# Product brief: crop-spraying drone, 40 litres

**Who and why**
- For spraying contractors who treat fields too wet, steep or small for a tractor.
- One operator refills it and changes batteries all day, then stows it on a trailer.

**What it is**
- An electric multi-rotor drone that sprays crops. It flies planned rows, keeps its height over the crop, looks out for obstacles and shows the pilot the view ahead.

**Performance**
- 40 litres, 40 kg of liquid.
- At least 10 litres a minute in all.
- 0.12 h of hover with a full tank and spraying on.
- 14 kW mean draw at 48.1 V nominal, for our customers' generators. Never above 60 V.
- Full thrust at least 1.8 times the loaded weight.

**Size and mass**
- Rotors turn within a pad 2.8 m square.
- Stowed with nothing taken off: 1.7 m wide, 0.7 m high.
- At most 60 kg empty, with batteries.

**Use**
- Filler opening at least 80 mm.
- Batteries change without tools.
- Tank and spray gear come off the flying part with hand tools within 15 minutes.
- Lands with a full tank at up to twice its weight.
- Works from -10 to 45 °C in spray mist and rain, and is hosed down daily.

**Volume and cost**
- 4,000 a year.
- Factory cost at most €6,000 with one set of batteries.

**The maker**
- A medium-sized drone builder with machining, sheet-metal, moulding and assembly shops. Its regular suppliers cover castings, forgings, composites, extrusions, tanks, rubber, springs, motors and electronics.

---

## What 40 litres asks of the rotors

I budget 48 kg empty, so 88 kg at take-off: 863 N, or 216 N a rotor. The propeller is sized for 225 N at 1,900 rpm on 13 N m, and 470 N at 2,750 rpm on 27 N m. Full thrust is then 1,880 N, or 2.2 times the weight.

Two load cases size the structure:
- full thrust, 470 N at an arm's end, with everything hung below at 2.2 g
- landing at twice the weight, 432 N a foot

## Rotors, batteries and tank in one envelope

| Choice | Alternative | Why it loses |
|---|---|---|
| Four rotors of 1,194 mm, 4.5 m² of disc | Six rotors | In 2.8 m they shrink to about 0.9 m and 3.8 m². Rotor power rises 8%, with two more motors and controllers to buy |
| 1,194 mm across | 1,000 mm | Rotor power goes with 1/diameter: 12.3 x 1.194 + 1.1 = 15.8 kW at 88 kg, over the 14 allowed |
| Packs sunk through the decks | Packs on the top deck, at 437 mm | A pack, 308 mm high with its grip, would stand at 745 mm, over the 700 allowed |
| Fixed arms, folding blades | Folding arms | Four loaded hinges to save width that isn't needed |
| Moulded blades, aluminium arms | Carbon laminate | Lighter and stiffer, but dear at 32,000 blades a year |

The motors sit 890 mm from the centre. Each leans 2° inward, and 2° about its arm to help the yaw. The nearest propeller tips still pass about 50 mm apart.

The tank is a U in plan. Batteries and pumps stand between its two wings, which keeps the machine low. A keel stiffens the floor and falls to the drain.

The craft parts into a flight platform and a task module of tank, pumps and legs. Four M8 nuts, reached from above through 20 mm holes, hold them together. Four plug pairs and two delivery-hose couplings part with them.

## Arms and legs

Each arm is a 50 x 1.5 mm tube in 6061-T6. Two cast half clamps grip about 87 mm of it between the decks, with a cross bolt through the middle. Taking the full moment at that bolt's holes, 470 N x 620 mm / 2,225 mm³ gives 131 MPa, against a yield of about 240. At the holes' edges the stress peaks at two to three times that; fatigue there isn't shown and has to be worked out.

The wall also sets the arm's first bending, estimated at 20 Hz. That lies below the rotors' 24 to 32 Hz in hover. But an empty craft that slows a rotor to 1,200 rpm, 90 N of lift, meets it in flight, so it must be measured and the controllers kept from dwelling there.

The legs are 25 x 2 mm tube. If the socket alone holds the leg, a foot load at the end of its flat farthest from the knee gives 432 N x 205 mm / 770 mm³ = 115 MPa at the knee. Rests beside the sockets lead the landing straight up under the arm roots.

## Lift motors and propellers

A direct-drive outrunner needs no gearbox. It gives 16 N m continuously against 13 needed in hover, and 28 at peak against 27. The propeller bolts to the rotor bell, so the shaft carries lift but no torque. Lift goes through the shaft's head and its retainer into a 6203 and a 6003 bearing.

Blades are PBT-GF30, which moisture doesn't soften. They swing on bushes between two 7075 plates, and PTFE washers give the drag that holds them when folded.

## Getting the liquid out evenly

Two peristaltic pumps keep chemicals off their moving metal and shut off at rest. At about 13 ml a turn and 480 rpm, each moves 6.2 litres a minute. The rollers leave 4 mm for a tube with two walls of 2.5 mm, a squeeze of 20%.

A spinning disc hangs under each rear motor, in the rotor's downwash. At 5 litres a minute and 16,000 rpm it needs 0.083 kg/s x 1,676 rad/s x (0.035 m)² = 0.17 N m. The motor gives 0.21.

## 300 amps beside a water tank

Two 13-cell packs hold 1.92 kWh and reach 54.6 V charged. Each arm draws 68 A at 225 N of lift and the spray gear 22 A, so the busbars carry about 294 A.

The bars are 18 x 3 mm copper. The plus bar stands 9 mm above the top of the minus bar, behind a barrier. Every power joint on the bars is screwed into a nut in the copper, so no plastic bears its force.

Leads of 16 mm² run inside the arm tubes, and the rear tubes also carry a spray hose and an atomizer lead. Rubber grommets grip them at the tube mouths and slit combs hold the rear arms' leads between the decks. A collar round the filler neck keeps spills on top of the deck.

## What each piece is made of

| Pieces | Material | Process and what it asks |
|---|---|---|
| Decks, ties, hangers | 6061-T6 | Blanked flat |
| Rails, members, arm tubes | 6061-T6 | Sawn stock, drilled in jigs |
| Motor mounts, leg sockets | 6061-T6 | Own extrusions, one section all along |
| Legs, handles | 6061-T6 | Bent soft, then aged |
| Nose and pump brackets | 5052-H32 | Laser-cut and folded |
| Root clamps, motor bases, bells, controller cases | A380 | Die-cast with draft; motor seats turned |
| Yokes, shafts | Steel | Turned; shaft journals ground |
| Hub plates | 7075-T6 | Blanked, bores reamed |
| Blades | PBT-GF30 | Moulded, root cored to a ribbed web |
| Pump housings, saddles, atomizer bodies | PA6-GF30 | Moulded |
| Tank | HDPE | Rotation-moulded; bosses welded on |
| Cowl; hub cover, camera mask and flight controller lid | PC-ABS; ASA | Moulded |
| Seals | EPDM, foam | Cut with rule dies |

The tank mould is cheap beside a blow mould, which 4,000 tanks would hardly repay. Its scatter is taken up by shims and, at eight of the twelve bosses, by 11 mm holes for M6 screws.

Bought in: motor windings and magnets, bearings, packs and sockets, pump and atomizer motors, radars, camera, antennas, couplings and fasteners.

## Building it and keeping it flying

1. Screw tray, busbars, battery bay and rails to the bottom deck.
2. Build each arm, all but its propeller, on the bench, lay it in its clamp and connect it.
3. Fit the cable hub, flight controller and sensors, then the top deck.
4. Build the task module and bolt it on from above.
5. Fit covers, cap, propellers and batteries.

The speed controller's board is screwed to terminals in its floor, so it is changed without soldering. Packs lift straight out once a spring plunger is pulled.

## Check against the brief

| Target | Verdict |
|---|---|
| 40 litres, 40 kg | To be tested; as drawn, about 41 litres below the neck and 1 in it, so a first moulding must be filled and measured |
| 10 litres a minute | To be tested; the pumps are calculated for 12.5 |
| 0.12 h loaded hover | To be tested; takes 84% of the charge at 88 kg, 91% at 94 kg |
| 14 kW at 48.1 V | Missed: 13.4 kW calculated at 88 kg, but 14.6 kW at the 94 kg that the craft comes to; it needs larger propellers, see below |
| Below 60 V | Met, 54.6 V |
| Thrust 1.8 times weight | Missed at 45 °C, otherwise to be tested; 2.2 calculated at 88 kg, 1.9 under the speed limit below, and barely 1.8 under it at 94 kg. Air at 45 °C leaves 1.82 x 288 / 318 = 1.65, which the larger propellers must make good |
| Pad 2.8 m square | Met, 2.45 m |
| Stowed 1.7 x 0.7 m | Met, about 1.45 x 0.6 m, blades folded inward over the arms |
| 60 kg empty | Met at about 54 kg, though over the 48 kg budget; see below |
| Filler 80 mm | Met, 89 mm at the strainer's mouth |
| Batteries without tools | Met, one plunger each |
| Tank and spray gear off in 15 minutes | Missed for the two atomizers, which stay on the rear arms: each must get a plug pair and a hose coupling of its own, outside its stalk, which is too short for them, to come off with its four screws. How hose and lead leave the arm, and where the couplings hang clear of the spray, has to be worked out; to be tested for tank and pumps |
| Landing at twice the weight | To be tested; leg tube at 115 MPa, or 123 at 94 kg, on four feet. Two alone would double that to 246, over the yield, so this landing must be worked out with the leg's hold on the tank, or the tube thickened |
| -10 to 45 °C, mist, rain, hosing | To be tested; the power joints on the bars and in the vented arm ends are bare, and need caps or a coating |
| Row flying, height, obstacles, view | To be tested; satellite antennas, two radars and a camera are fitted |
| €6,000 | Not costed, which must be done before release; moulded blades, stock aluminium and the rotation-moulded tank serve it |

Weak spots that stay open:
- **Mass.** With aluminium in place of laminate the pieces come to about 51 kg, and leads and hoses bring the empty craft to about 54 kg. Hover then takes 14.6 kW, over the target, and 91% of the charge for 0.12 h. A landing at twice the weight puts 461 N on a foot, and 461 N x 205 mm / 770 mm³ = 123 MPa in the leg. Propellers of 1,300 mm, on arms 75 mm longer, must bring the power down to 13.5 x 1,194 / 1,300 + 1.1 = 13.5 kW. The pad has room for them, but blades of the same shape would ask 27 x 1,300 / 1,194 = 29 N m at 470 N, and the motor peaks at 28. Flutter, peak torque and the arms' bending must be worked out again.
- **Blades.** Flutter is estimated at 3,150 rpm, only 15% above top speed. A whirl test must confirm it. Until then the speed controllers must hold the rotors to 2,600 rpm (the model still has 2,750), where 470 N x (2,600 / 2,750)² = 420 N a rotor still lifts 1.9 times the weight at 88 kg, but at 94 kg only 4 x 420 / 922 = 1.8 times.
- **Peak torque.** The motor has 4% in hand at full thrust. With the larger propellers it must be stronger, or top thrust be capped: 1.8 times 94 kg asks 415 N a rotor, or 26 N m.
- **Peak current.** Full thrust takes 800 A, all that the packs give for 30 s, and spraying adds 22. At 2,600 rpm the sum is about 698 A; before that limit is lifted, the controllers must cap the current.
- **Ground clearance.** The drain cap hangs 26 mm above level ground, so stubble can touch it. It needs a guard or longer legs, for which the stowed height has room.
- **Stopping.** There is no stop button on the craft. The remote stops the motors, and pulling the packs isolates it. If the remote's signal fails, the flight controller must stop them by itself once landed, so that nobody reaches past turning blades for the packs; the model has only the remote's command as yet.

The model that follows has neither the larger propellers and longer arms nor the atomizers' plugs and couplings. Its release waits for both, for the costing and the other work named above, for the whirl test and for a trial of the motor stop.

design.py (build123d, millimetres) builds the pieces and their assembly, and ends with product, the parts list, where each made piece names the folder of its shop programs. Its other words: bodies: what moves as one, the first standing still; joins: how the copies of a body hold; joints: a tree, each at 0 in the pose drawn; after: joints that move first; holds_by: the pair that keeps a setting, or hand, or load; stops: copies that meet at the end of a range; order: each copy with the way it comes from, and how far; show: about six seconds of the product at work; comes_out: pulls right out; carries: the load of its use; yearly: how many are made in a year; spec: the ratings, loads, sizes and flows of such a product; aside: pushed off its place meanwhile; drives: what moves each axis; tools: tool points with their payload; balances: it walks, flies, swims or balances; harnesses: wires and cables with their ends, holds and runs, cut to length. Part 1 of 4:

FILE: design.py
"""Crop-spraying quadcopter, 40 litres: a flight platform on a task module of tank, pumps and legs. The nose points to -y."""
from functools import cache
from math import atan2, cos, degrees, hypot, radians, sin, sqrt, tan

from build123d import *


WALL = 2.5  # mouldings and thin die castings
CLEAR = {3: 3.4, 4: 4.5, 5: 5.5, 6: 6.6, 8: 9}  # ISO 273 medium
CLINCH = {4: (5.4, 7.9, 2), 6: (8.7, 11, 4)}  # self-clinching nuts: hole, body, height
CLINCH_HOLE, GROMMET_HOLE = CLINCH[4][0], 10
SPRING_WASHER = {4: (7.6, 4.1, 0.9), 5: (9.2, 5.1, 1.2), 6: (11.8, 6.1, 1.6)}  # DIN 127 B, pressed flat
# Screws in metal that have no lock nut, spring washer or thread lock carry a nylon locking patch to DIN 267-28


def four(x, y):
    return [(x, -y), (-x, -y), (-x, y), (x, y)]


def both(x, *ys):
    return [(side * x, y) for side in (1, -1) for y in ys]


def around(r, count, first=0):
    return [(r * cos(radians(first + 360 * k / count)), r * sin(radians(first + 360 * k / count))) for k in range(count)]


def lean(height, angle):
    return height * tan(radians(angle))


# Arms. An arm's own frame: origin where the motor's axis meets the tube's, x outward.
ARM_R, ARM_Z, DIHEDRAL, CANT = 890, 413, 2, 2  # each motor is canted about its arm, to help the yaw
ARM_ANGLES = (-45, -135, 135, 45)
SPIN = (1, -1, 1, -1)  # 1: anticlockwise from above
PROP_ANGLES = (176, 68, 178, 136)
REAR = (2, 3)
TUBE_D, TUBE_WALL, TUBE_IN, TUBE_OUT = 50, 1.5, -662, 40
BUNG_R, BUNG_T, HAND = TUBE_D / 2 - TUBE_WALL + 0.4, 6, (-1, 1, -1, 1)  # the grommet in each tube's mouth and the way it faces
SUPPLY_BORE, SIGNAL_BORE, ATOMIZER_BORE, HOSE_BORE = ([(11.5, 3)], 15), ([(-7, 15)], 4.4), ([(-16, 5)], 7), ([(-10, -9)], 12)
ROOT_R, ROOT_L, ROOT_W, ROOT_GAP = 270, 88, 84, 1.8
ROOT_BOLTS = four(33, 33)
ROOT_Z = ARM_Z - lean(ARM_R - ROOT_R, DIHEDRAL)
CROSS_BOLT_X = (ROOT_R - ARM_R) / cos(radians(DIHEDRAL))
MOUNT_IN, MOUNT_TOP, MOUNT_FOOT, TABLE_T, FOOT_T, EAR_Y, RIB_Y = -66, 48, -52, 5, 4, 8, 31
MOUNT_WINDOWS, MOUNT_WINDOW_D = [(-38, 35.5), (10, 35.5)], 12
CLAMP_SCREWS, KEY_X, SLIT = [(-54, -37), (18, -37)], 0, 3
UPPER_PORTS, LOWER_PORTS, PORT_DEPTH = both(20, 34), both(15, -48), 11
HOSE_WINDOW = (-22, 36, 24)  # middle, length, width
COVER_W, COVER_H, COVER_Z, COVER_DEPTH, COVER_SLANT = 78, 118, -11, 54, 6
COVER_PANEL, PANEL_DEPTH = (46, 66), 0.8
LEAD_NOTCH = (42, 20, 0, 0, 26, 3)  # length, width, corner, from, to, draft
TERMINALS, TERMINAL_SEAT, TERMINAL_HEAD, TERMINAL_L, TERMINAL_THREAD = [(y, 7) for y in (-14, 0, 14)], 12, 3, 20, 10
TERMINAL_BOSS, TERMINAL_HOLE, SOLDER_CUP = 13.4, 9, (6.5, 8)  # the cup takes fine-stranded 16 mm2 to IEC 60228

# Speed controller, on the tube inboard of the mount
ESC_X, ESC_L, ESC_W, ESC_SEAT, ESC_H, GASKET_T, FIN_H, RIDGE_W, RIDGE_H = -136, 134, 84, 28, 8.5, 0.8, 11.5, 16, 4.5
ESC_SCREWS = four(60, 35.5)
SIGNAL_PLUG, POWER_POSTS, PHASE_POSTS = (-52, 0), [(-16, 0), (-32, 0)], [(x, 0) for x in (2, 26, 50)]
ESC_POSTS, WELL_D, WELL_Z = POWER_POSTS + PHASE_POSTS, 20, 14  # the signal plug stands in a well
TUBE_HOLES = [([(ESC_X + x, y) for x, y in spots], d) for spots, d in ((ESC_POSTS, 14.5), ([SIGNAL_PLUG], WELL_D + 1))]
ESC_BOARD, ESC_NOTCH, BOARD_T = (126, 76), 9.5, 1.6
ESC_BOARD_Z = ESC_SEAT + TERMINAL_HEAD + BOARD_T
PAD, PADS, PAD_T, PAD_GAP = (70, 16), [(PHASE_POSTS[1][0], y) for y in (16.5, -16.5)], 1, 0.8  # behind the two rows of transistors

# Motor. Its own frame
FOOT_SCREWS, PILOT_D, PILOT_H = four(20, 38), 45, 1.5
PILOT_END = 0.3 - PILOT_H  # it stops short of the recess's floor, so that the feet bear
SHAFT_D, SHAFT_FOOT, SHAFT_THREAD, SPIGOT_D, RETAINER_T = 17, 0.5 - PILOT_H, 11.5, 22, 3
LOWER_BEARING, UPPER_BEARING, UPPER_BEARING_Z = (40, 12, 24.4), (35, 10, 22.8), 36  # ISO 15 6203 and 6003: outside, width, inner ring
LOWER_SHOULDER, NOSE_Z = LOWER_BEARING[1] - PILOT_H, UPPER_BEARING_Z + UPPER_BEARING[1]
STATOR_D, STATOR_BORE, STACK, STATOR_Z, SLOTS, POLES = 136, 96, 27, 21, 36, 42
BASE_SKIRT_D, BASE_PARTING = 102, 14
YOKE_D, YOKE_BORE, YOKE_Z, MAGNET_BORE = 149, 143, 14, 137.2
BELL_Z, BELL_T, BELL_SPIGOT, PROP_Z = 54, 3, 5, 69
BELL_BORE = SHAFT_D - 0.04  # pressed on the shaft
YOKE_PIN_D, YOKE_PIN_L, YOKE_PIN_DROP = 2, 6, BELL_SPIGOT / 2  # two pins carry the torque when cold loosens the yoke
STOCK = 0.5  # left on castings for the lathe

PROP_SCREWS = four(6.5, 24)
PIVOT_R, HUB_T, BLADE_ROOT_T, BLADE_ROOT_W, WASHER_T, BUSH_D, POST_X, POST_H = 50, 5, 12, 44, 1, 12, 34, 32
ROOT_WEB = 3.4  # the root is cored out to a web with ribs
RAMP_X, RAMP_ANGLE = 12, 10.5  # its rim runs out into the neck without a step
HUB_GAP = BLADE_ROOT_T + 2 * WASHER_T
BLADE = [(71, 38, 1, 5.2, 0, 4.5), (92, 47, 5, 5.6, 0, 2.5), (120, 62, 17, 5.8, 1.5, 0), (155, 86, 24, 6, 3.5, 0), (210, 88, 21, 5.9, 6, 0), (290, 81, 17, 5.8, 9.5, 0), (380, 70, 13.5, 5.7, 13, 0),
         (470, 57, 11, 5.4, 16.5, 0), (540, 45, 10, 3.8, 19, 0), (580, 32, 9, 2.6, 20.5, 0), (597, 18, 9, 2, 21, 0)]  # radius, chord, angle of the chord, thickness, rise, shift toward the nose
# These sections, in a plastic that moisture doesn't soften, are free of flutter up to 3150 rpm. Blades are paired by weight moment, within 50 g mm
CAMBER = 0.05  # one rotor lifts 225 N at 1900 rpm on 13 N m, and 470 N at 2750 rpm on 27 N m
BUSH_L = HUB_GAP - 0.3  # short, so that the lock nut sets the blade's drag

# Atomizer, in the arm's frame
STALK_D, STALK_END, COLLAR_D, COLLAR_END, DISC_D, DISC_Z = 64, -113, 49, -166, 70, -179
STALK_SCREWS, COLLAR_SCREWS, SPINNER_SCREWS = four(31, 24), around(27.5, 3), [(0, 11), (0, -11)]
RISER_X, RISER_TOP, RISER_BORE, SPINNER_D, SPINNER_L, SPINNER_NOSE = -19, -85, 6.4, 28, 58, 9.6
GALLERY_Z, FEED_MOUTH = -158, 12  # the liquid runs round the motor's nose, cools it, and leaves as a ring onto the disc's hub
SPINNER_Z = GALLERY_Z + WALL

# Centre frame
DECK_Z, DECK_T, DECK_GAP, BEND_R = 356, 3, 75, 4
FLOOR_Z, ROOF_Z, TOP_Z = DECK_Z + DECK_T, DECK_Z + DECK_T + DECK_GAP, DECK_Z + 2 * DECK_T + DECK_GAP
DECK_X, DECK_FRONT, DECK_REAR, TAIL_X = 206, -195, 328, 152
RAIL_X, RAIL_W, RAIL_L, RAIL_SCREWS, CHANNEL_T, FLANGE_T = 166, 38, 210, (-96, 0, 96), 3, 5
MEMBER_L, MEMBER_W, MEMBER_SCREW, MEMBER_INSET = 200, 20, 62, 12
MEMBER_YS = (133, 303)  # webs of the members ahead of and behind the batteries
TAIL_MEMBER_L, TAIL_MEMBER_SCREW, TAIL_RAIL_X, TAIL_RAIL_Y, TAIL_RAIL_L, TAIL_RAIL_SCREW = 246, 112, 124, 266, 116, 48
LIGHTENING_D, TAIL_RAIL_WINDOWS = 40, (-27, 27)
MEMBER_WINDOW = (150, 52)
NECK_HOLE, HOSE_HOLES = 124, both(124, 100)
MODULE_X, COUPLING_Y, DRIVER_HOLE = 190, 69, 20  # a socket spanner reaches the coupling nuts from above
FRAME_SCREWS = [*both(MODULE_X, *RAIL_SCREWS), *both(MEMBER_SCREW, MEMBER_YS[0] - MEMBER_INSET), *both(TAIL_MEMBER_SCREW, MEMBER_YS[1] + MEMBER_INSET),
                *both(TAIL_RAIL_X + MEMBER_INSET, *(TAIL_RAIL_Y + k * TAIL_RAIL_SCREW for k in (-1, 0, 1)))]
FRONT_SCREWS = both(MEMBER_SCREW, DECK_FRONT + MEMBER_INSET)
ANTENNAS, ANTENNA_STUD = both(222, 138), 12
HANDLE_X, HANDLE_D, HANDLE_BEND, HANDLE = 150, 12, 18, [(122, 0), (122, 60), (50, 60), (-12, 28), (-12, 0)]

# Batteries and supply
PACK_X, PACK_Y, PACK_Z, PACK_W, PACK_L, PACK_H = 60.5, 218, 190, 114, 168, 290
BAY_W, BAY_L, GUIDE_H, GUIDE_SCREWS, GUIDE_BOLTS = 244, 171, 4.5, both(131, 180), [(0, MEMBER_YS[0] - MEMBER_INSET), (0, MEMBER_YS[1] + MEMBER_INSET)]
STRAP_W, STRAP_TOP, STRAP_PLAY, STRAP_BOLT_ZS, SOCKET_SCREW_ZS = 30, 433, 0.5, (376, 421), (393, 406)  # each cradle's legs are its pack's front and rear rails
LATCH_X, LATCH_Y, LATCH_Z, LATCH_BLOCK, LATCH_SCREW = 138.5, 159, 460, (12, 26, 33), 8  # LATCH_X: the block's outer face
PLUNGER_D, PLUNGER_PITCH, PLUNGER_THREAD, PLUNGER_HEX, PLUNGER_PIN, PLUNGER_TRAVEL = 12, 1.5, 20, 7, 6, 6
PLUS_X, MINUS_X, PLUS_END, MINUS_END, BAR_W, BAR_T, PLUS_Z, MINUS_Z = 72, 96, -100, -124, 18, 3, 383, 371  # the plus lugs pass 12 above the minus bar, on a barrier
PLUS_LUGS, MINUS_LUGS = [(72, -88), (-72, -88), (-72, -34), (72, -34)], [(96, -76), (-96, -76), (-96, -46), (96, -46), (-96, -112)]  # arms 1 to 4, hub
FUSE_STUDS, FUSE_L, TAB_T, MINUS_TAB = both(PLUS_X, -66), 40, 3, 28
PLUS_TABS, MINUS_TABS = both(PACK_X, PLUS_X), [(x + MINUS_TAB, y) for x, y in both(PACK_X, MINUS_X)]
PLUS_NUTS, MINUS_NUTS = PLUS_LUGS + FUSE_STUDS + PLUS_TABS, MINUS_LUGS + MINUS_TABS
PLUS_FEET, MINUS_FEET = both(PLUS_X, -50) + both(40, PLUS_X), both(MINUS_X, -61) + both(12, MINUS_X) + both(MINUS_X, 60)
SOCKET, SOCKET_Y, SOCKET_TOP, SOCKET_PLAY, SOCKET_SHOULDER = (28, 24), 96, 460, 0.8, (38, 32)  # the rails locate the pack; the socket's contacts float
TRAY, TRAY_Y, TRAY_SCREWS, DRAINS, DRAIN_D = (216, 272), -30, both(90, -148) + both(56, 52), [(0, -84), *both(96, -134, 20), *both(50, 96)], 8
HATCH_Y, HUB_Y, BOX, BOX_Z, BOX_DRAFT, DECK_SEAL = -127, -120, (176, 98), 398, 0.6, 1.6  # the hub's box shuts against the top deck
HUB_Z, HUB_BOARD, HUB_SCREWS, HUB_POSTS = BOX_Z + WALL + TERMINAL_HEAD, (140, 66), four(46, 12), [(20, 4), (-20, 4), (0, 4)]  # flight feed, spray feed, minus
HUB_PORTS = {  # each socket's side, its place along that side, its height over the board, and the bore of its grommet
    **{f"J{n}{k}": ((side, 0), *port) for n, side in ((1, -1), (2, 1)) for k, port in enumerate([(-24, 3.5, 4.4), (-7.5, 3.5, 4.4), (10, 5.5, 7), (25, 4.2, 5)])},
    "J14": ((0, 1), -34.5, 3.5, 4.4), "J24": ((0, 1), 34.5, 3.5, 4.4), "J2": ((0, 1), 49, 3.5, 5),
    **{ref: ((0, -1), x, 3.5, 5) for ref, x in (("J3", -46), ("J4", -30), ("J7", -9), ("J5", 12), ("J6", 30))}}
HUB_PEGS = both(HUB_BOARD[0] / 2 - 5, HUB_PORTS["J13"][1])  # they steady the pumps' sockets
GROMMETS = {4.4: "Signal grommet", 5: "Lead grommet", 7: "Atomizer lead grommet"}
COMB_YS = (40, -48)
COMB_BORES = {"plus": ((128, 400), 7.6), "minus": ((134, 384), 7.6), "signal": ((150, 414), 4.4), "atomizer": ((157, 398), 7), "pump": ((116, 388), 5), "radar": ((116, 412), 5), "antenna": ((159, 423), 3)}
COMB_SLITS = {"plus": 180, "minus": 215, "signal": 162, "atomizer": 260, "pump": 180, "radar": 180, "antenna": 120}  # the way each lead is laid in
HATCH, HATCH_SCREWS = (172, 76), both(98, HATCH_Y)
FOAM_T, FOAM_GAP = 4, 2.5  # closed-cell EPDM seals the hub's box and cover with little force
HATCH_H, HATCH_WALL, HATCH_FLANGE, HATCH_STOP_D = 24, 2, 3, 7.6  # the cover is deep, to stay flat between its two screws, and seats on a stop at each

# Nose
COWL_AT, COWL_TILT, COWL_DRAFT = (0, -250, 440), 45, 2
COWL = [(-176, -98, 66, 112, 34), (-136, -55, 70, 114, 33), (-68, -14, 74, 116, 32), (0, 14, 76, 116, 33), (60, 33, 79, 114, 36), (120, 42, 81, 109, 38),
        (170, 39, 81, 101, 38), (210, 25, 79, 94, 36), (250, 4, 75, 90, 32), (290, -20, 70, 86, 28)]  # along the slope, height, half crown, half shoulder, shoulder's drop
COWL_RIM = [(-84, 560), (-84, TOP_Z), (-198, TOP_Z), (-198, 348), (-242, 324), (-300, 256), (-334, 190), (-356, 186), (-382, 240), (-400, 298), (-470, 312)]
COWL_RING_Y, COWL_RING_D = -120, 28
COWL_SCREWS, COWL_FOOT = both(131, -102, -176), 3.5
SHELF_W, SHELF_REAR, SHELF_LIP, LIP_END, BULKHEAD_Y, BULKHEAD_FOOT = 150, -135, 20, -312, -325, 180
RADAR_Y, RADAR_Z, RADAR_D, RADAR_W, CAMERA_Z, CAMERA_L, SENSOR_SCREW, MASK_SCREW, LAMP_X = -385, 202, 62, 148, 268, 62, 45, 54, 32
FC_Y, FC_Z, FC_CASE, FC_BOARD, FC_SCREWS, FC_BASE_H, FC_LID_H = -278, DECK_Z + 10, (104, 68), (94, 58), four(42, 24), 6, 19
FC_PLUGS, SMA_X, SMA_MOUTH, PORT_NOTCH = {"J1": "J5", "J4": "J7"}, 29, (42.3, 5.7), (76, 10, 0, 0, 14, 3)  # each plug faces its mate on the hub
FC_VENT, VENT_D, PORT_SEAL_T, FC_SEAL = (0, -16), 6, 4, 1.2  # the barometer breathes through a membrane
MASK, SLAT, SLAT_YS = (166, 62), (144, 1.6), (-21, -15, 15, 21)
NOSE_PAD = (70, 20, 15)  # squeezed by a third against the tank, it keeps the bulkhead from ringing

# Task module
LEG_D, LEG_WALL, LEG_BEND, SOCKET_Y_LEG = 25, 2, 56, 240
MODULE_Z, MODULE_RAIL, MODULE_RAIL_L, TIE_T = 334, (40, 20, 2), 440, 3
SOCKET_Z, SOCKET_W, SOCKET_H, LEG_BOLT_Z, TONGUE_H, TONGUE_BOLTS = MODULE_Z + 8, 35.6, 37, 326, 15.6, (29, 62)
SOCKET_FACE, SOCKET_BORE, TONGUE_L = SOCKET_W / 2, LEG_D + 0.5, 72  # the leg's bolt draws the slit socket shut on the coated tube
BLOCK_L, REST_FLOOR = 22, 7.5  # rests beside the sockets lead a landing straight into the arms' roots
TANK_X, TANK_DRAFT, TANK_WALL, TANK_PARTING, NOTCH_X, NOTCH_Y = 203, 2, 3, 193, 128, 88
# The tank's bosses are welded in one jig. Shims of 0 to 4 make up its width, and wide holes their pattern
# What a boss takes less than the drawn shim goes under its screw's head, so that the screw doesn't bottom in the blind insert
BOSS_RISE, FRAME_FACE, SHIM, TANK_HOLE = 95, MODULE_X + MODULE_RAIL[0] / 2, (22, 6.6, 2), 11
BOSS_FACE = FRAME_FACE - SHIM[2]
LOW_BOSS_Z, HIGH_BOSS_Z, BOSS_L = TANK_PARTING - BOSS_RISE, TANK_PARTING + BOSS_RISE, BOSS_FACE - TANK_X + lean(BOSS_RISE, TANK_DRAFT)
LOW_BOSS_YS, HIGH_BOSS_YS, HANGER_BOLT_YS = (-32, 32), (-105, -155), (-35, -140)
SPACER_D, SPACER_HOLE, SLEEVE_L, SLEEVE_HEAD = 10, 10.5, LEG_D + 0.2, 5.8  # spacers carry the bolts through leg and rail
LEG = [(MODULE_X, SOCKET_Y_LEG, SOCKET_Z), (MODULE_X, SOCKET_Y_LEG, 277), (238, 407, 150), (278, 308, LEG_D / 2), (278, 158, LEG_D / 2), (FRAME_FACE + LEG_D / 2, 82, LOW_BOSS_Z)]
HANGER = [(-10, 344), (-10, 316), (-30, 303), (-82, 303), (-90, 276), (-190, 276), (-205, 300), (-205, 344)]
TANK_LOWER = [(76, -270, 270, 50), (TANK_PARTING, -312, 284, 52)]  # height, front, rear, front corner
TANK_UPPER = [TANK_LOWER[1], (256, -278, 254, 74), (318, -216, 198, 88)]
SUMP, SUMP_REAR, SUMP_FLAT, SUMP_Z, SUMP_SLOPE, DRAIN_Y, DRAIN_BORE, DRAIN_THREAD = (124, 270), 66, -30, 41, 6, 42, 18, 24  # a keel that stiffens the floor and falls to the drain
CROWN, CROWN_Y, CROWN_H = (300, 168), -44, 28  # room above the 40 litres
NECK_D, NECK_TOP, NECK_THREAD, NECK_PITCH, STRAINER_T, SEAL_T = 110, 512, 18, 3, 2, 2  # thread
CAP_Z, CAP_H, CAP_BORE, NECK_CUT, NECK_BORE, NECK_LIP = NECK_TOP + SEAL_T, 22, 106.8, NECK_TOP - 26, 94, NECK_TOP - 4
STRAINER_D, STRAINER_Z = 98.4, NECK_TOP - STRAINER_T - 0.6  # sunk in the neck, so that the seal shuts on the neck itself
LEVEL_X, LEVEL_Z, CLIP_X, CLIP_Z, UPPER_CLIP, SHOULDER_SLOPE = -80, 108, -104, 172, (-285, 246), 56
REAR_CLIP_XS, REAR_CLIP_Z = (-104, 104, 70), 212
PLUG_Y, PLUG_Z = 96, 280  # where the module's leads part from the platform's
FRONT_SLOPE = degrees(atan2(TANK_LOWER[0][1] - TANK_LOWER[1][1], TANK_PARTING - TANK_LOWER[0][0]))

# Peristaltic pumps. Their own frame
PUMP_X, PUMP_Y, PUMP_Z = 62, 251, 90
TRACK_R, PUMP_TUBE_D, PUMP_TUBE_BORE, PUMP_TUBE_Z, PUMP_H, PUMP_END, PUMP_WALL = 39.5, 15, 10, -17, 31, -46, 3
LOOP_R = TRACK_R - PUMP_TUBE_D / 2
ROLLER_D, ROLLERS, CARRIER_D, CARRIER_T, PIN_L, PUMP_SHAFT = 20, around(25.5, 3, 30), 64, 2, 26, (10, 9)  # the rollers squeeze both walls of the tube by 20%
ROLLER_L, ROLLER_BORE, ROLLER_EDGE, PIN_D = PIN_L - 2 * CARRIER_T - 0.4, 11.5, 0.5, 6.008  # the pins are ISO 2338, 6 m6
ROLLER_BEARING, ROLLER_BEARING_BORE = (13, 5, 8.2), 6  # ISO 15 686, sealed and stainless, with C4 play for the tight seats
ROLLER_SEAT_D, ROLLER_SEAT_L = ROLLER_BEARING[0] - 0.1, ROLLER_BEARING[1] + 0.3  # tight enough for a warm roller
PUMP_SCREWS, GEAR_SCREWS = [*both(47.5, -36), *both(32, 32)], around(18, 4, 45)
BRACKET_YS, BRACKET_BOSS_YS, BRACKET_BOSS_Z = (180, 341), (192, 240), 124
BRACKET_X = NOTCH_X + lean(TANK_PARTING - BRACKET_BOSS_Z, TANK_DRAFT) - BOSS_L - SHIM[2]
OUTLET_X, OUTLET_Z, OUTLET_L, OUTLET_BORE, OUTLET_THREAD, BARB_L = PUMP_X - LOOP_R, 60, 35, 14, 16, 44
BARB_D, HOSE_END_L, HOSE_CLIP_W = 8.2, 12, 5
TERRAIN_Y, TERRAIN_SCREW = 322, 22


# Features that many pieces share; each works on the piece that is being built

def peg(spots, d, z0, z1, draft=0, on=Plane.XY, mode=Mode.ADD):
    """Round pegs, d across at z0, that narrow by their draft toward z1."""
    radii = [d / 2, d / 2 - lean(abs(z1 - z0), draft)][::1 if z1 > z0 else -1]
    with Locations(*[on.location * Pos(x, y, (z0 + z1) / 2) for x, y in spots]):
        if draft:
            Cone(*radii, abs(z1 - z0), mode=mode)
        else:
            Cylinder(d / 2, abs(z1 - z0), mode=mode)


def hole(spots, d, z0, z1, draft=0, on=Plane.XY):
    peg(spots, d, z0, z1, draft, on, Mode.SUBTRACT)


def tapped(spots, d, z0, z1, on=Plane.XY):
    """Blind threads from z0 to z1, with the tap drill's run-on."""
    hole(spots, d, z0, z1, on=on)
    hole(spots, TAP_DRILL[d], z1, z1 + RUN_ON[d] * (1 if z1 > z0 else -1), on=on)


def slab(length, width, r, z0, z1, draft=0, spots=((0, 0),), turns=(0,), on=Plane.XY, mode=Mode.ADD):
    """Blocks with round corners, of full size at z0, that narrow by their draft toward z1; turns repeats them about the origin."""
    with BuildPart() as block:
        with BuildSketch():
            RectangleRounded(length, width, r) if r else Rectangle(length, width)
        extrude(amount=abs(z1 - z0), taper=draft)
    with Locations(*[on.location * Rot(0, 0, turn) * Pos(x, y, z0) * Rot(0 if z1 > z0 else 180, 0, 0) for x, y in spots for turn in turns]):
        add(block.part, mode=mode)


def tapered(outline, height, angle, mode=Mode.ADD):
    """An outline on z = 0, drawn up with draft."""
    with BuildPart() as block:
        extrude(outline, amount=height, dir=(0, 0, 1))
        draft(block.faces().filter_by_position(Axis.Z, 0.1, height - 0.1), Plane.XY, angle)
    add(block.part, mode=mode)


def pocket(*sizes, **words):
    slab(*sizes, mode=Mode.SUBTRACT, **words)


def turned(profile):
    """A piece turned about z from its (radius, z) outline."""
    with BuildPart() as piece:
        with BuildSketch(Plane.XZ):
            Polygon(*profile, align=None)
        revolve(axis=Axis.Z)
    return piece.part


def sleeve(d, bore, length, edge=0):
    with BuildPart() as piece:
        peg(MIDDLE, d, 0, length)
        if edge:
            chamfer(piece.edges().filter_by(GeomType.CIRCLE).sort_by(Axis.Z)[-1], edge)
        hole(MIDDLE, bore, 0, length)
    return piece.part


def plate(outline, thickness, *holes):
    """A flat piece from its outline and its (spots, diameter) holes."""
    with BuildPart() as piece:
        extrude(outline, amount=thickness, dir=(0, 0, 1))
        for spots, d in holes:
            hole(spots, d, 0, thickness)
    return piece.part


def oblong(length, width, r):
    with BuildSketch() as outline:
        RectangleRounded(length, width, r)
    return outline.sketch


def flatted(d, across):
    """The section of a shaft with one flat."""
    with BuildSketch() as section:
        Circle(d / 2)
        with Locations((across, 0)):
            Rectangle(d, d, mode=Mode.SUBTRACT)
    return section.sketch


def folded(corners, on, start, end):
    """Adds a strip of deck sheet along the corners of its middle line, bent to an inside radius of BEND_R."""
    with BuildSketch(on.offset(start)) as section:
        with BuildLine():
            FilletPolyline(*corners, radius=BEND_R + DECK_T / 2)
        trace(line_width=DECK_T)
    extrude(section.sketch, amount=end - start, dir=on.z_dir)


def terminal_seats(spots, top, machined):
    hole(spots, TERMINAL_HOLE - 0.3, top, top - TERMINAL_SEAT, 1)
    if machined:
        hole(spots, TERMINAL_HOLE, top - TERMINAL_SEAT, top)


def frame_seal(outside, inside, r, thickness):
    with BuildPart() as seal:
        slab(*outside, r + (outside[1] - inside[1]) / 2, 0, thickness)
        pocket(*inside, r, 0, thickness)
    return seal.part


MIDDLE = [(0, 0)]
TAP_DRILL, RUN_ON = {3: 2.5, 4: 3.3, 5: 4.2, 6: 5, 8: 6.8}, {3: 1, 4: 1.5, 5: 1.6, 6: 2, 8: 2.5}
PITCH = {3: 0.5, 4: 0.7, 5: 0.8, 6: 1, 8: 1.25}


# Arms

def make_arm_tube():
    with BuildPart() as tube:
        peg(MIDDLE, TUBE_D, TUBE_IN, TUBE_OUT, on=Plane.YZ)
        hole(MIDDLE, TUBE_D - 2 * TUBE_WALL, TUBE_IN, TUBE_OUT, on=Plane.YZ)
        for spots, d in TUBE_HOLES:
            hole(spots, d, 0, TUBE_D)
        pocket(*HOSE_WINDOW[1:], 8, 0, -TUBE_D, spots=[(HOSE_WINDOW[0], 0)])
        hole(MIDDLE, CLEAR[6], -TUBE_D, TUBE_D, on=Plane(Pos(CROSS_BOLT_X, 0, 0) * Rot(0, DIHEDRAL, 0)))
        for side in (1, -1):  # the mount's screw takes the hole that cants it its way
            hole([(KEY_X, 0)], 5.2, 0, TUBE_D, on=Plane(Rot(side * (90 - CANT), 0, 0)))
    return tube.part


def make_front_arm_grommet():
    return plate(Circle(BUNG_R), BUNG_T, SUPPLY_BORE, SIGNAL_BORE)


def make_rear_arm_grommet():
    return plate(Circle(BUNG_R), BUNG_T, SUPPLY_BORE, SIGNAL_BORE, ATOMIZER_BORE, HOSE_BORE)


def make_window_plug():
    """Shuts the hose window of an arm that has no atomizer."""
    return plate(oblong(HOSE_WINDOW[1] + 0.6, HOSE_WINDOW[2] + 0.6, 8.3), BUNG_T)


def root_half(height, tilt):
    """Half an arm's clamp: its split face on z = 0, its deck above."""
    bore = Plane(Pos(0, 0, -ROOT_GAP) * Rot(0, 90 - tilt, 0))
    with BuildPart() as room:
        with BuildSketch(Plane.XY.offset(height)) as bays:
            Rectangle(ROOT_L - 10, 50)
            Rectangle(50, ROOT_W - 10)
            Rectangle(4, ROOT_W, mode=Mode.SUBTRACT)
            Circle(7, mode=Mode.SUBTRACT)
            fillet(bays.vertices(), 3)
        extrude(amount=4 - height, taper=1.5)
        hole(MIDDLE, TUBE_D + 7, -ROOT_L, ROOT_L, on=bore)
    with BuildPart() as half:
        slab(ROOT_L, ROOT_W, 9, 0, height, 1)
        add(room.part, mode=Mode.SUBTRACT)
        hole(MIDDLE, TUBE_D, -ROOT_L, ROOT_L, on=bore)
        hole(ROOT_BOLTS + MIDDLE, 7, height, 0, -1.5)
    return half.part


def make_upper_root_clamp():
    return root_half(ROOF_Z - ROOT_Z - ROOT_GAP, DIHEDRAL)


def make_lower_root_clamp():
    return root_half(ROOT_Z - FLOOR_Z - ROOT_GAP, -DIHEDRAL)


def mount_section():
    """The extruded section: a ring, the motor's table on two webs, a stem with feet."""
    with BuildSketch() as section:
        Circle(TUBE_D / 2 + 3)
        Rectangle(2 * RIB_Y, 12)
        with Locations((0, MOUNT_TOP - TABLE_T / 2)):
            Rectangle(90, TABLE_T)
        with Locations(*both(UPPER_PORTS[0][0], 30)):
            Rectangle(3, 30)
        with Locations((0, MOUNT_FOOT + 14)):
            Rectangle(2 * EAR_Y, 28)
        with Locations((0, MOUNT_FOOT + FOOT_T / 2)):
            Rectangle(60, FOOT_T)
        with Locations(*UPPER_PORTS, *LOWER_PORTS):
            Rectangle(8, 8)
        fillet(section.vertices(), 1)
        Circle(TUBE_D / 2, mode=Mode.SUBTRACT)
    return section.sketch


def make_motor_mount():
    with BuildPart() as mount:
        extrude(Plane.YZ.offset(MOUNT_IN) * mount_section(), amount=TUBE_OUT - MOUNT_IN, dir=(1, 0, 0))
        pocket(-3 * MOUNT_IN, SLIT, 0, 0, MOUNT_FOOT)
        hole(FOOT_SCREWS, CLEAR[6], MOUNT_TOP - TABLE_T, MOUNT_TOP)
        hole(MIDDLE, 30, MOUNT_TOP - TABLE_T, MOUNT_TOP)
        hole(MIDDLE, PILOT_D, MOUNT_TOP - PILOT_H, MOUNT_TOP)  # it centres the motor, and its floor shuts the lower bearing in
        hole(MOUNT_WINDOWS, MOUNT_WINDOW_D, -RIB_Y, RIB_Y, on=Plane.XZ)
        hole(CLAMP_SCREWS, CLEAR[6], 0, EAR_Y, on=Plane.XZ)
        hole(CLAMP_SCREWS, 6, -EAR_Y, 0, on=Plane.XZ)
        hole([(KEY_X, 0)], 5, -RIB_Y, RIB_Y, on=Plane.XZ)
        tapped(UPPER_PORTS + LOWER_PORTS, 4, TUBE_OUT, TUBE_OUT - PORT_DEPTH, on=Plane.YZ)
        hole(STALK_SCREWS, 4, MOUNT_FOOT, MOUNT_FOOT + FOOT_T)
        pocket(*HOSE_WINDOW[1:], 8, 0, MOUNT_FOOT, spots=[(HOSE_WINDOW[0], 0)])
    return mount.part


def end_cover_body(inset):
    """The cover's outside, less inset. Its z points outward along the arm."""
    with BuildPart() as body:
        slab(COVER_W - 2 * inset, COVER_H - 2 * inset, 18 - inset, 0, COVER_DEPTH + 12, 3, spots=[(0, COVER_Z)])
        split(bisect_by=cover_face().offset(-inset), keep=Keep.BOTTOM)
        fillet(body.faces().sort_by(Axis.Z)[-1].edges(), 8 - inset)
    return body.part


def cover_face():
    return Plane(Pos(0, COVER_Z, COVER_DEPTH) * Rot(COVER_SLANT, 0, 0))


def end_cover_room(wall):
    with BuildPart() as room:
        add(end_cover_body(wall))
        hole(LOWER_PORTS, 9 + 1.6 * wall, 0, COVER_DEPTH, -1.5)
    return room.part


def make_arm_end_cover():
    with BuildPart() as cover:
        add(end_cover_body(0))
        add(end_cover_room(WALL), mode=Mode.SUBTRACT)
        hole(LOWER_PORTS, 9, WALL, COVER_DEPTH, -1.5)
        hole(LOWER_PORTS, CLEAR[4], 0, WALL)
        pocket(*COVER_PANEL, 8, 0, -PANEL_DEPTH, 30, spots=[(0, 4)], on=cover_face())
        pocket(5, 46, 2, COVER_DEPTH + 5, COVER_DEPTH - 8, 3, spots=both(8, COVER_Z))  # vents
        pocket(*LEAD_NOTCH, spots=[(0, MOUNT_TOP)])  # the motor's leads come in here
    return cover.part


def make_terminal_insulator(machined=True):
    (_, row), pitch = TERMINALS[0], TERMINALS[2][0]
    with BuildPart() as insulator:
        with BuildSketch() as flange:
            Circle(TUBE_D / 2 + 2)
            with Locations((0, 24)):
                RectangleRounded(52, 32, 5)
        extrude(amount=WALL)
        peg(MIDDLE, TUBE_D - 2 * TUBE_WALL - 0.6, 0, -3, 2)
        hole(MIDDLE, 42, 0, -3, -2)
        peg(TERMINALS, TERMINAL_BOSS, WALL, TERMINAL_SEAT, 1)
        slab(2, 20, 0, WALL, 22, 0.6, spots=both(pitch / 2, row))  # barriers between the phases
        terminal_seats(TERMINALS, TERMINAL_SEAT, machined)
        hole(UPPER_PORTS, CLEAR[4], 0, WALL)
    return insulator.part


def terminal_shank():
    return [(4.03, -TERMINAL_L), (4.53, 0.5 - TERMINAL_L), (4.53, 0), (5.5, 0)]


def make_phase_terminal():
    """Its shank is knurled where the insulator grips it."""
    with BuildPart() as terminal:
        add(turned([(0, -TERMINAL_L), *terminal_shank(), (5.5, TERMINAL_HEAD), (0, TERMINAL_HEAD)]))
        tapped(MIDDLE, 5, TERMINAL_HEAD, TERMINAL_HEAD - TERMINAL_THREAD)
        hole(MIDDLE, SOLDER_CUP[0], -TERMINAL_L, SOLDER_CUP[1] - TERMINAL_L)
    return terminal.part


# Speed controller

def make_controller_case(machined=True):
    """A finned lid: two lands reach down to the thermal pads, and a ridge clears the live screws."""
    ceiling = ESC_H - WALL
    with BuildPart() as case:
        slab(ESC_L, ESC_W, 6.5, 0, ESC_H, 2)
        fillet(case.edges().group_by(Axis.Z)[-1], 2)
        slab(ESC_L - 6, RIDGE_W + 2 * WALL, 5.5, ESC_H, ESC_H + RIDGE_H, 3)
        peg(ESC_SCREWS, 9.4, ceiling, ESC_H + RIDGE_H + 1, 3)
        slab(2.8, ESC_W - 7, 0, ESC_H, ESC_H + FIN_H, 3, spots=[(7 * k - 52.5, 0) for k in range(16)])
        tapered(controller_room(WALL), ceiling, 3, Mode.SUBTRACT)
        pocket(ESC_L - 11, RIDGE_W, 3, ceiling, ceiling + RIDGE_H, 3)
        slab(*PAD, 2, ceiling, ESC_BOARD_Z + PAD_GAP - ESC_SEAT - GASKET_T, 3, spots=PADS)
        hole(ESC_SCREWS, 3.2, 0, 9.5, 2)
        if machined:
            tapped(ESC_SCREWS, 4, 0, 9.5)
    return case.part


def controller_room(wall):
    with BuildSketch() as room:
        Rectangle(ESC_L - 2 * wall, ESC_W - 2 * wall)
        with Locations(*four(ESC_L / 2, ESC_W / 2)):
            Rectangle(23, 22, mode=Mode.SUBTRACT)
        fillet(room.vertices(), 3)
    return room.sketch


def make_controller_gasket():
    with BuildPart() as gasket:
        slab(ESC_L, ESC_W, 6.5, 0, 1)
        extrude(controller_room(3), amount=1, mode=Mode.SUBTRACT)
        hole(ESC_SCREWS, CLEAR[4], 0, 1)
    return gasket.part


def saddle_room(wall):
    with BuildPart() as room:
        slab(ESC_L - 2 * wall, ESC_W - 2 * wall, 6.5 - wall, ESC_SEAT, 1 + wall, 1)
        hole(MIDDLE, TUBE_D + 2 * wall, -ESC_L, ESC_L, on=Plane.YZ)
    return room.part


def make_controller_saddle(machined=True):
    """The controller's shut floor: five terminals are pressed through it, and the signal lead passes a grommet."""
    floor = TUBE_D / 2 + 0.5
    with BuildPart() as saddle:
        slab(ESC_L, ESC_W, 6.5, ESC_SEAT, 1, 1)
        add(saddle_room(WALL), mode=Mode.SUBTRACT)
        peg(ESC_SCREWS, 10.5, 2, ESC_SEAT, 1)
        hole(MIDDLE, TUBE_D, -ESC_L, ESC_L, on=Plane.YZ)
        hole(ESC_SCREWS, CLEAR[4], 1, ESC_SEAT, -0.6)
        for z in (ESC_SEAT, ESC_SEAT - TERMINAL_SEAT):
            peg(ESC_POSTS, TERMINAL_BOSS, floor, z, 1)
        terminal_seats(ESC_POSTS, ESC_SEAT, machined)
        peg([SIGNAL_PLUG], WELL_D, floor, WELL_Z - WALL, 1)
        hole([SIGNAL_PLUG], WELL_D - 4, ESC_SEAT, WELL_Z, 1)
        hole([SIGNAL_PLUG], GROMMET_HOLE, WELL_Z - WALL, WELL_Z)
    return saddle.part


def make_controller_clamp():
    with BuildPart() as strap:
        peg(MIDDLE, TUBE_D + 2 * WALL, -ESC_L, ESC_L, on=Plane.YZ)
        slab(2 * ESC_L, 2 * ESC_W, 0, -1, -4)
        slab(ESC_L, ESC_W, 6.5, -1, -TUBE_D, 1, mode=Mode.INTERSECT)
        x, y = ESC_SCREWS[3]
        slab(2.4, 2 * y + 3, 0, -4, -14, 2, spots=both(x - 5.3, 0) + both(x + 5.3, 0))  # gussets beside the screws
        hole(MIDDLE, TUBE_D, -ESC_L, ESC_L, on=Plane.YZ)
        hole(ESC_SCREWS, CLEAR[4], -4, -1)
    return strap.part


def controller_board_outline():
    with BuildSketch() as outline:
        Rectangle(*ESC_BOARD)
        with Locations(*four(ESC_BOARD[0] / 2, ESC_BOARD[1] / 2)):
            Rectangle(2 * ESC_NOTCH, 2 * ESC_NOTCH, mode=Mode.SUBTRACT)
        fillet(outline.vertices(), 3)
    return outline.sketch


def make_controller_board():
    return plate(controller_board_outline(), BOARD_T, (ESC_POSTS, CLEAR[5]))


def make_thermal_pad():
    return plate(oblong(*PAD, 2), PAD_T)


# Motor

def make_motor_base(machined=True):
    top = STATOR_Z + STACK
    with BuildPart() as base:
        peg(MIDDLE, BASE_SKIRT_D + 3 * STOCK, BASE_PARTING, STATOR_Z + STOCK, 2)
        peg(MIDDLE, STATOR_BORE + 4 * STOCK, STATOR_Z, top, 1)
        hole(MIDDLE, STATOR_BORE - 8, BASE_PARTING, top, -1.5)
        peg(MIDDLE, 47, BASE_PARTING, top, 3)
        peg(MIDDLE, 47, BASE_PARTING, PILOT_END - STOCK, 1.5)
        for x, y in FOOT_SCREWS:
            spoke = dict(spots=[(33, 0)], turns=[degrees(atan2(y, x))])
            slab(26, 4.5, 0, BASE_PARTING, top - 6, 1.5, **spoke)
            slab(20, 4.5, 0, BASE_PARTING, 2, 1.5, **spoke | dict(spots=[(31, 0)]))
        slab(26, 4.5, 0, BASE_PARTING, top - 6, 1.5, spots=both(33, 0))
        peg(FOOT_SCREWS, 13, BASE_PARTING, -STOCK, 1.5)
        peg(FOOT_SCREWS, 13, BASE_PARTING, BASE_PARTING + 5, 3)
        hole(FOOT_SCREWS, 4.8, -STOCK, BASE_PARTING - 0.5, 2)
        hole(MIDDLE, LOWER_BEARING[0] - 2 * STOCK, PILOT_END - STOCK, LOWER_SHOULDER - STOCK, 1.5)
        hole(MIDDLE, UPPER_BEARING[0] + 2.4, LOWER_SHOULDER - STOCK, UPPER_BEARING_Z - 1, 1.5)
        hole(MIDDLE, UPPER_BEARING[0] - 2 * STOCK, UPPER_BEARING_Z - 1, NOSE_Z - STOCK, 1.5)
        hole(MIDDLE, 31, NOSE_Z - STOCK, top, 3)
        if machined:
            add(turned([*base_outside(), (60, BASE_PARTING), (60, top)]), mode=Mode.SUBTRACT)
            add(turned([(0, -3), (60, -3), (60, 0), *base_pilot()[::-1], *base_inside(), (0, NOSE_Z)]), mode=Mode.SUBTRACT)
            tapped(FOOT_SCREWS, 6, 0, 13)
    return base.part


def base_outside():
    seat, top = STATOR_BORE / 2 - 0.03, STATOR_Z + STACK  # 0.06 for the bond
    return [(seat - 0.5, top), (seat, top - 0.5), (seat, STATOR_Z), (BASE_SKIRT_D / 2, STATOR_Z), (BASE_SKIRT_D / 2, BASE_PARTING)]


def base_pilot():
    r = PILOT_D / 2 - 0.05
    return [(r - 0.3, PILOT_END), (r, PILOT_END + 0.3), (r, 0)]


def base_inside():
    low, high = LOWER_BEARING[0] / 2 - 0.015, UPPER_BEARING[0] / 2 - 0.015  # 0.03 tight, which holds up to 95 C; the rings go in with retaining compound
    return [(low + 0.5, PILOT_END), (low, PILOT_END + 0.5), (low, LOWER_SHOULDER), (high + 0.5, LOWER_SHOULDER), (high + 0.5, UPPER_BEARING_Z - 1), (high, UPPER_BEARING_Z - 0.5), (high, NOSE_Z)]


def make_rotor_bell(machined=True):
    """The finished rotor is balanced to ISO 21940 G 6.3, with compound inside the rim."""
    web = BELL_Z + BELL_T
    with BuildPart() as bell:
        peg(MIDDLE, YOKE_D + 3 * STOCK, BELL_Z, web, 4)
        with BuildSketch(Plane.XY.offset(BELL_Z)) as windows:
            Circle(63)
            Circle(32, mode=Mode.SUBTRACT)
            with PolarLocations(48, 8):
                Rectangle(44, 12, mode=Mode.SUBTRACT)
            fillet(windows.vertices(), 4)
        extrude(amount=BELL_T, taper=5, mode=Mode.SUBTRACT)
        add(turned([(68, BELL_Z), (68.5, BELL_Z - BELL_SPIGOT), (YOKE_BORE / 2 + STOCK, BELL_Z - BELL_SPIGOT), (YOKE_BORE / 2 + STOCK + 0.3, BELL_Z)]))
        peg(MIDDLE, 28, web, PROP_Z + STOCK, 2)
        x, y = PROP_SCREWS[3]
        slab(2 * x + 12, 12, 5.9, web, PROP_Z + STOCK, 2, spots=[(0, y), (0, -y)])
        slab(4, 2 * y - 8, 0, web, PROP_Z - 2, 2)
        hole(PROP_SCREWS, 4.9, BELL_Z, PROP_Z + STOCK, 1.5)
        peg(MIDDLE, SPIGOT_D + 1, BELL_Z, NOSE_Z - STOCK, 3)
        hole(MIDDLE, SHAFT_D - 2 * STOCK, NOSE_Z - STOCK, PROP_Z + STOCK, 1.5)
        if machined:
            add(turned([*bell_spigot(), (YOKE_D / 2, web), (80, web), (80, BELL_Z - BELL_SPIGOT)]), mode=Mode.SUBTRACT)
            hole(MIDDLE, 64, PROP_Z, PROP_Z + 1)
            hole(MIDDLE, 60, NOSE_Z - 1, NOSE_Z)
            hole(MIDDLE, BELL_BORE, NOSE_Z, PROP_Z)
            hole(PROP_SCREWS, 6, BELL_Z, PROP_Z)
            for side in (1, -1):
                hole([(0, BELL_Z - YOKE_PIN_DROP)], YOKE_PIN_D, side * YOKE_D / 2, side * (YOKE_D / 2 - 8), on=Plane.YZ)
    return bell.part


def bell_spigot():
    r, end = YOKE_BORE / 2 + 0.045, BELL_Z - BELL_SPIGOT  # 0.09 tight in the yoke
    return [(r - 0.5, end), (r, end + 0.5), (r, BELL_Z), (YOKE_D / 2, BELL_Z)]


def make_rotor_yoke():
    with BuildPart() as yoke:
        add(sleeve(YOKE_D, YOKE_BORE, BELL_Z - YOKE_Z, 0.5))
        hole([(0, YOKE_PIN_DROP)], YOKE_PIN_D, -YOKE_D, YOKE_D, on=Plane.YZ)
    return yoke.part


def make_motor_shaft():
    r, head, foot, top = SHAFT_D / 2, SPIGOT_D / 2 - 0.03, SHAFT_FOOT, PROP_Z + HUB_T
    with BuildPart() as shaft:
        add(turned([(0, foot), (r - 0.5, foot), (r, foot + 0.5), (r, PROP_Z), (head, PROP_Z), (head, top - 0.5), (head - 0.5, top), (0, top)]))
        tapped(MIDDLE, 6, foot, foot + SHAFT_THREAD)
    return shaft.part


def make_bearing_sleeve():
    return sleeve(SPIGOT_D, SHAFT_D + 0.5, UPPER_BEARING_Z - LOWER_SHOULDER, 0.3)


def make_shaft_retainer():
    return sleeve(SPIGOT_D, CLEAR[6], RETAINER_T)


# Propeller

def hub_outline():
    with BuildSketch() as outline:
        SlotCenterToCenter(2 * PIVOT_R, BLADE_ROOT_W)
        Circle(32)
        fillet(outline.vertices().filter_by_position(Axis.X, -30, 30), 20)
    return outline.sketch


def make_hub_plate():
    return plate(hub_outline(), HUB_T, (MIDDLE, SPIGOT_D), (PROP_SCREWS, CLEAR[6]), (both(PIVOT_R, 0), 8.2))


def make_blade_bush():
    return sleeve(BUSH_D, 8.2, BUSH_L, 0.3)


def post_outline():
    return [(0, -BLADE_ROOT_T), (2, -BLADE_ROOT_T), (2.5, 0.5 - BLADE_ROOT_T), (2.5, POST_H - 3), (4.5, POST_H - 3), (4.5, POST_H - 0.5), (4, POST_H), (0, POST_H)]


def make_strap_post():
    """Its shank is knurled where the blade grips it."""
    return turned(post_outline())


def foil(row, hand, share, side=0):
    """A point of a blade's section, a share of the chord behind its nose: on the back (1), the face (-1) or the camber line."""
    r, chord, pitch, thick, rise, shift = row
    y = ((0.38 - share) * chord + shift) * cos(radians(pitch))
    camber = min(0.006 * pitch, CAMBER) * chord * 4 * share * (1 - share)
    half = 1.54 * (thick - 0.25) * sqrt(share) * (1 - share) ** 1.5 + 0.5 * share
    return (r - PIVOT_R, hand * y, rise + lean(y, pitch) + camber + side * half)


def blade(hand):
    with BuildPart() as piece:
        for side in (1, -1):
            face, web, middle = side * BLADE_ROOT_T / 2, side * ROOT_WEB / 2, [(9, 0)]
            slab(BLADE_ROOT_W + 18, BLADE_ROOT_W, BLADE_ROOT_W / 2 - 1, 0, face, 3, spots=middle)
            pocket(BLADE_ROOT_W + 12, BLADE_ROOT_W - 6, BLADE_ROOT_W / 2 - 4, face, web, 3, spots=middle)
            peg(MIDDLE, BUSH_D + 6.4, web, face, 3)
            slab(13, 2.4, 0, web, face, 3, spots=[(13.5, 0)], turns=range(30, 360, 60))
            with BuildSketch(Plane.XZ):
                Polygon(*[(RAMP_X, face), (BLADE_ROOT_W, face - side * lean(BLADE_ROOT_W - RAMP_X, RAMP_ANGLE)), (BLADE_ROOT_W, face)][::side], align=None)
            extrude(amount=BLADE_ROOT_W, both=True, mode=Mode.SUBTRACT)
            peg([(POST_X, 0)], 9.2, 0, face, 3)
        sections = []
        for row in BLADE:
            points = [Vector(foil(row, hand, (k / 6) ** 2, 1 if k > 0 else -1)) for k in range(-6, 7)]
            sections.append(Face(Wire([Edge.make_spline(points, parameters=list(range(13))), Edge.make_line(points[-1], points[0])])))
        loft(sections)
        hole(MIDDLE, BUSH_D + 0.2, -BLADE_ROOT_T, BLADE_ROOT_T)
        hole([(POST_X, 0)], 4.95, -BLADE_ROOT_T, BLADE_ROOT_T)
    return piece.part


def make_blade_ccw():
    return blade(1)


def make_blade_cw():
    return blade(-1)


# Atomizer

def make_atomizer_stalk():
    with BuildPart() as stalk:
        peg(MIDDLE, STALK_D, MOUNT_FOOT, STALK_END, 1.5)
        slab(76, STALK_D + 4, 8, MOUNT_FOOT, MOUNT_FOOT - 3, 2)
        hole(MIDDLE, STALK_D - 2 * WALL, MOUNT_FOOT, STALK_END + WALL, 1.5)
        peg(COLLAR_SCREWS, 7, STALK_END + 1, STALK_END + 11, 1)
        hole(MIDDLE, 44, STALK_END, STALK_END + WALL)
        hole([(RISER_X, 0)], 15, STALK_END, STALK_END + WALL)  # the hose and its clip pass here
        hole(COLLAR_SCREWS, 2.3, STALK_END, STALK_END + 9)
        hole(STALK_SCREWS, CLEAR[4], MOUNT_FOOT - 3, MOUNT_FOOT)
    return stalk.part


def make_feed_collar():
    riser = [(RISER_X, 0)]
    with BuildPart() as collar:
        peg(MIDDLE, COLLAR_D, STALK_END, GALLERY_Z, 0.7)
        peg(MIDDLE, STALK_D - 1, STALK_END, STALK_END - WALL, 2)
        hole(MIDDLE, COLLAR_D - 2 * WALL, STALK_END, SPINNER_Z, 0.7)
        peg(riser, 9.4, SPINNER_Z, RISER_TOP, 0.55)
        hole(riser, RISER_BORE, GALLERY_Z, STALK_END, 0.55)
        hole(riser, 5.6, RISER_TOP, STALK_END, 0.55)
        hole(MIDDLE, SPINNER_NOSE + 0.1, GALLERY_Z, SPINNER_Z)
        hole(SPINNER_SCREWS, CLEAR[3], GALLERY_Z, SPINNER_Z)
        hole(COLLAR_SCREWS, CLEAR[3], STALK_END - WALL, STALK_END)
    return collar.part


def make_feed_gasket():
    return plate(Circle(COLLAR_D / 2), 1, (MIDDLE, SPINNER_NOSE - 0.4), ([(RISER_X, 0)], RISER_BORE), (SPINNER_SCREWS, CLEAR[3]))

def make_feed_ring():
    top, floor = GALLERY_Z - GASKET_T, COLLAR_END + WALL
    with BuildPart() as ring:
        peg(MIDDLE, COLLAR_D, top, COLLAR_END, 2)
        hole(MIDDLE, COLLAR_D - 4.4, top, floor, 2)
        peg(SPINNER_SCREWS, 7, floor, top, 1)
        hole(MIDDLE, FEED_MOUTH, COLLAR_END, floor)
        hole(SPINNER_SCREWS, CLEAR[3], COLLAR_END, top, -0.6)
    return ring.part


def make_atomizer_disc():
    with BuildPart() as disc:
        peg(MIDDLE, DISC_D, 0, 2, 3)
        peg(MIDDLE, SPINNER_NOSE + 0.2, 2, 9, 1)
        peg(MIDDLE, 14, 2, 4.2, 45)  # this cone turns the ring of liquid outward
        slab(15, 1.4, 0, 2, 4.5, 2, spots=[(22, 0)], turns=range(0, 360, 30))  # ribs
        slab(2.6, 1.8, 0, 2, 7, 2, spots=[(DISC_D / 2 - 2, 0)], turns=range(5, 360, 10))  # fingers
        extrude(Pos(0, 0, 2) * flatted(6.04, 5.54), amount=7, taper=-0.6, mode=Mode.SUBTRACT)
        hole(MIDDLE, CLEAR[3], 0, 2)
    return disc.part


# Centre frame

def deck_outline(top):
    with BuildSketch() as outline:
        with Locations((0, DECK_FRONT)):
            Rectangle(2 * TAIL_X, DECK_REAR - DECK_FRONT, align=(Align.CENTER, Align.MIN))
        Rectangle(2 * DECK_X, 340)
        with PolarLocations(ROOT_R - 10, 4, ARM_ANGLES[0]):
            Rectangle(ROOT_L + 20, ROOT_W + 4)
        if top:
            with Locations(*[(x * 0.95, y + 15) for x, y in ANTENNAS]):
                Rectangle(54, 62)
        fillet(outline.vertices(), 9)
        Circle(NECK_HOLE / 2, mode=Mode.SUBTRACT)
        with Locations((0, PACK_Y)):
            RectangleRounded(BAY_W, BAY_L, 7, mode=Mode.SUBTRACT)
        if top:
            with Locations((0, HATCH_Y)):
                RectangleRounded(*HATCH, 10, mode=Mode.SUBTRACT)
            with Locations(*both(PACK_X, SOCKET_Y)):
                RectangleRounded(SOCKET[0] + 2, SOCKET[1] + 2, 4, mode=Mode.SUBTRACT)
        else:
            with Locations(*HOSE_HOLES):
                Circle(17.5, mode=Mode.SUBTRACT)
    return outline.sketch


ROOT_HOLES = [tuple((Rot(0, 0, angle) * Pos(ROOT_R + x, y)).position)[:2] for angle in ARM_ANGLES for x, y in ROOT_BOLTS + MIDDLE]
HANDLE_SCREWS, LATCH_SCREWS = both(HANDLE_X, HANDLE[0][0], HANDLE[-1][0]), both(LATCH_X - LATCH_BLOCK[0] / 2, LATCH_Y - LATCH_SCREW, LATCH_Y + LATCH_SCREW)
TOP_NUTS = COWL_SCREWS + HATCH_SCREWS + GUIDE_SCREWS


def make_top_deck():
    return plate(deck_outline(True), DECK_T, (ROOT_HOLES + HANDLE_SCREWS + ANTENNAS, CLEAR[6]), (FRAME_SCREWS + FRONT_SCREWS + LATCH_SCREWS + GUIDE_BOLTS, CLEAR[5]), (TOP_NUTS, CLINCH_HOLE),
                 (four(MODULE_X, COUPLING_Y), DRIVER_HOLE))


def make_bottom_deck():
    return plate(deck_outline(False), DECK_T, (ROOT_HOLES, CLEAR[6]), (FRAME_SCREWS + FRONT_SCREWS, CLEAR[5]), (four(MODULE_X, COUPLING_Y), CLEAR[8]), (TRAY_SCREWS, CLINCH_HOLE), (DRAINS, DRAIN_D))


def make_neck_collar():
    """It wipes the tank's neck, so that what is spilt stays on top of the deck."""
    return sleeve(NECK_HOLE + 20, NECK_D + 1, 3)


def channel(width, length):
    """Adds a channel along y: its back on x = 0, its flanges toward +x."""
    with BuildSketch(Plane.XZ) as section:
        Rectangle(width, DECK_GAP, align=(Align.MIN, Align.CENTER))
        with Locations((CHANNEL_T, 0)):
            RectangleRounded(2 * width, DECK_GAP - 2 * FLANGE_T, 1, align=(Align.MIN, Align.CENTER), mode=Mode.SUBTRACT)
    extrude(section.sketch, amount=length / 2, both=True)


def make_side_rail():
    with BuildPart() as rail:
        channel(RAIL_W, RAIL_L)
        hole([(MODULE_X - RAIL_X, y) for y in RAIL_SCREWS], 5, -DECK_GAP, DECK_GAP)
        hole([(MODULE_X - RAIL_X, side * COUPLING_Y) for side in (1, -1)], CLEAR[8], -DECK_GAP, 0)
        hole([(MODULE_X - RAIL_X, side * COUPLING_Y) for side in (1, -1)], DRIVER_HOLE, 0, DECK_GAP)
    return rail.part


def member_holes(pitch):
    return [(MEMBER_INSET, y) for y in (pitch, 0, -pitch)]


def web_holes(heights):
    return both(PACK_X, *(z - FLOOR_Z - DECK_GAP / 2 for z in heights))


def member(length, pitch, *holes):
    """A narrow channel with three tapped holes in each flange, and (spots, diameter) holes in its web."""
    with BuildPart() as piece:
        channel(MEMBER_W, length)
        hole(member_holes(pitch), 5, -DECK_GAP, DECK_GAP)
        for spots, d in holes:
            hole(spots, d, 0, CHANNEL_T, on=Plane.YZ)
    return piece.part


CROSS_MEMBER = (MEMBER_L, MEMBER_SCREW, (web_holes(STRAP_BOLT_ZS + SOCKET_SCREW_ZS), CLEAR[5]))
TAIL_MEMBER = (TAIL_MEMBER_L, TAIL_MEMBER_SCREW, (web_holes(STRAP_BOLT_ZS), CLEAR[5]), (both(23, 0) + both(98, 0), LIGHTENING_D))
TAIL_RAIL = (TAIL_RAIL_L, TAIL_RAIL_SCREW, ([(y, 0) for y in TAIL_RAIL_WINDOWS], LIGHTENING_D))


def make_cross_member():
    return member(*CROSS_MEMBER)


def make_tail_member():
    return member(*TAIL_MEMBER)


def make_tail_rail():
    """The shear web beside the batteries."""
    return member(*TAIL_RAIL)


def make_front_member():
    with BuildPart() as front:
        add(member(MEMBER_L, MEMBER_SCREW))
        pocket(*MEMBER_WINDOW, 12, 0, CHANNEL_T, on=Plane.YZ)
    return front.part


def make_handle():
    with BuildPart() as handle:
        with BuildLine(Plane.YZ):
            FilletPolyline(*HANDLE, radius=HANDLE_BEND)
        with BuildSketch():
            with Locations((0, HANDLE[0][0])):
                Circle(HANDLE_D / 2)
        sweep()
        tapped([(0, HANDLE[0][0]), (0, HANDLE[-1][0])], 6, 0, 12)
    return handle.part


def make_battery_guide():
    """The flared mouth of the bay, with a fin between the packs."""
    screws, bolts = [[(x, y - PACK_Y) for x, y in spots] for spots in (GUIDE_SCREWS, GUIDE_BOLTS)]
    mouth = (2 * PACK_X + PACK_W + 2 + 2 * GUIDE_H, PACK_L + 2 + 2 * GUIDE_H)
    with BuildPart() as guide:
        slab(mouth[0] + 4, mouth[1] + 4, 10, 0, GUIDE_H, 2)
        slab(18, 12, 5, 0, WALL, 2, spots=[(x - 3 * x / abs(x), y) for x, y in screws])
        slab(24, 16, 5, 0, WALL, 2, spots=bolts)
        pocket(*mouth, 8, GUIDE_H, 0, 45)
        slab(4, mouth[1] + 2, 0, 0, GUIDE_H, 12)
        slab(4, PACK_L, 0, 0, -22, 1)
        hole(screws, CLEAR[4], 0, WALL)
        hole(bolts, CLEAR[5], 0, WALL)
    return guide.part
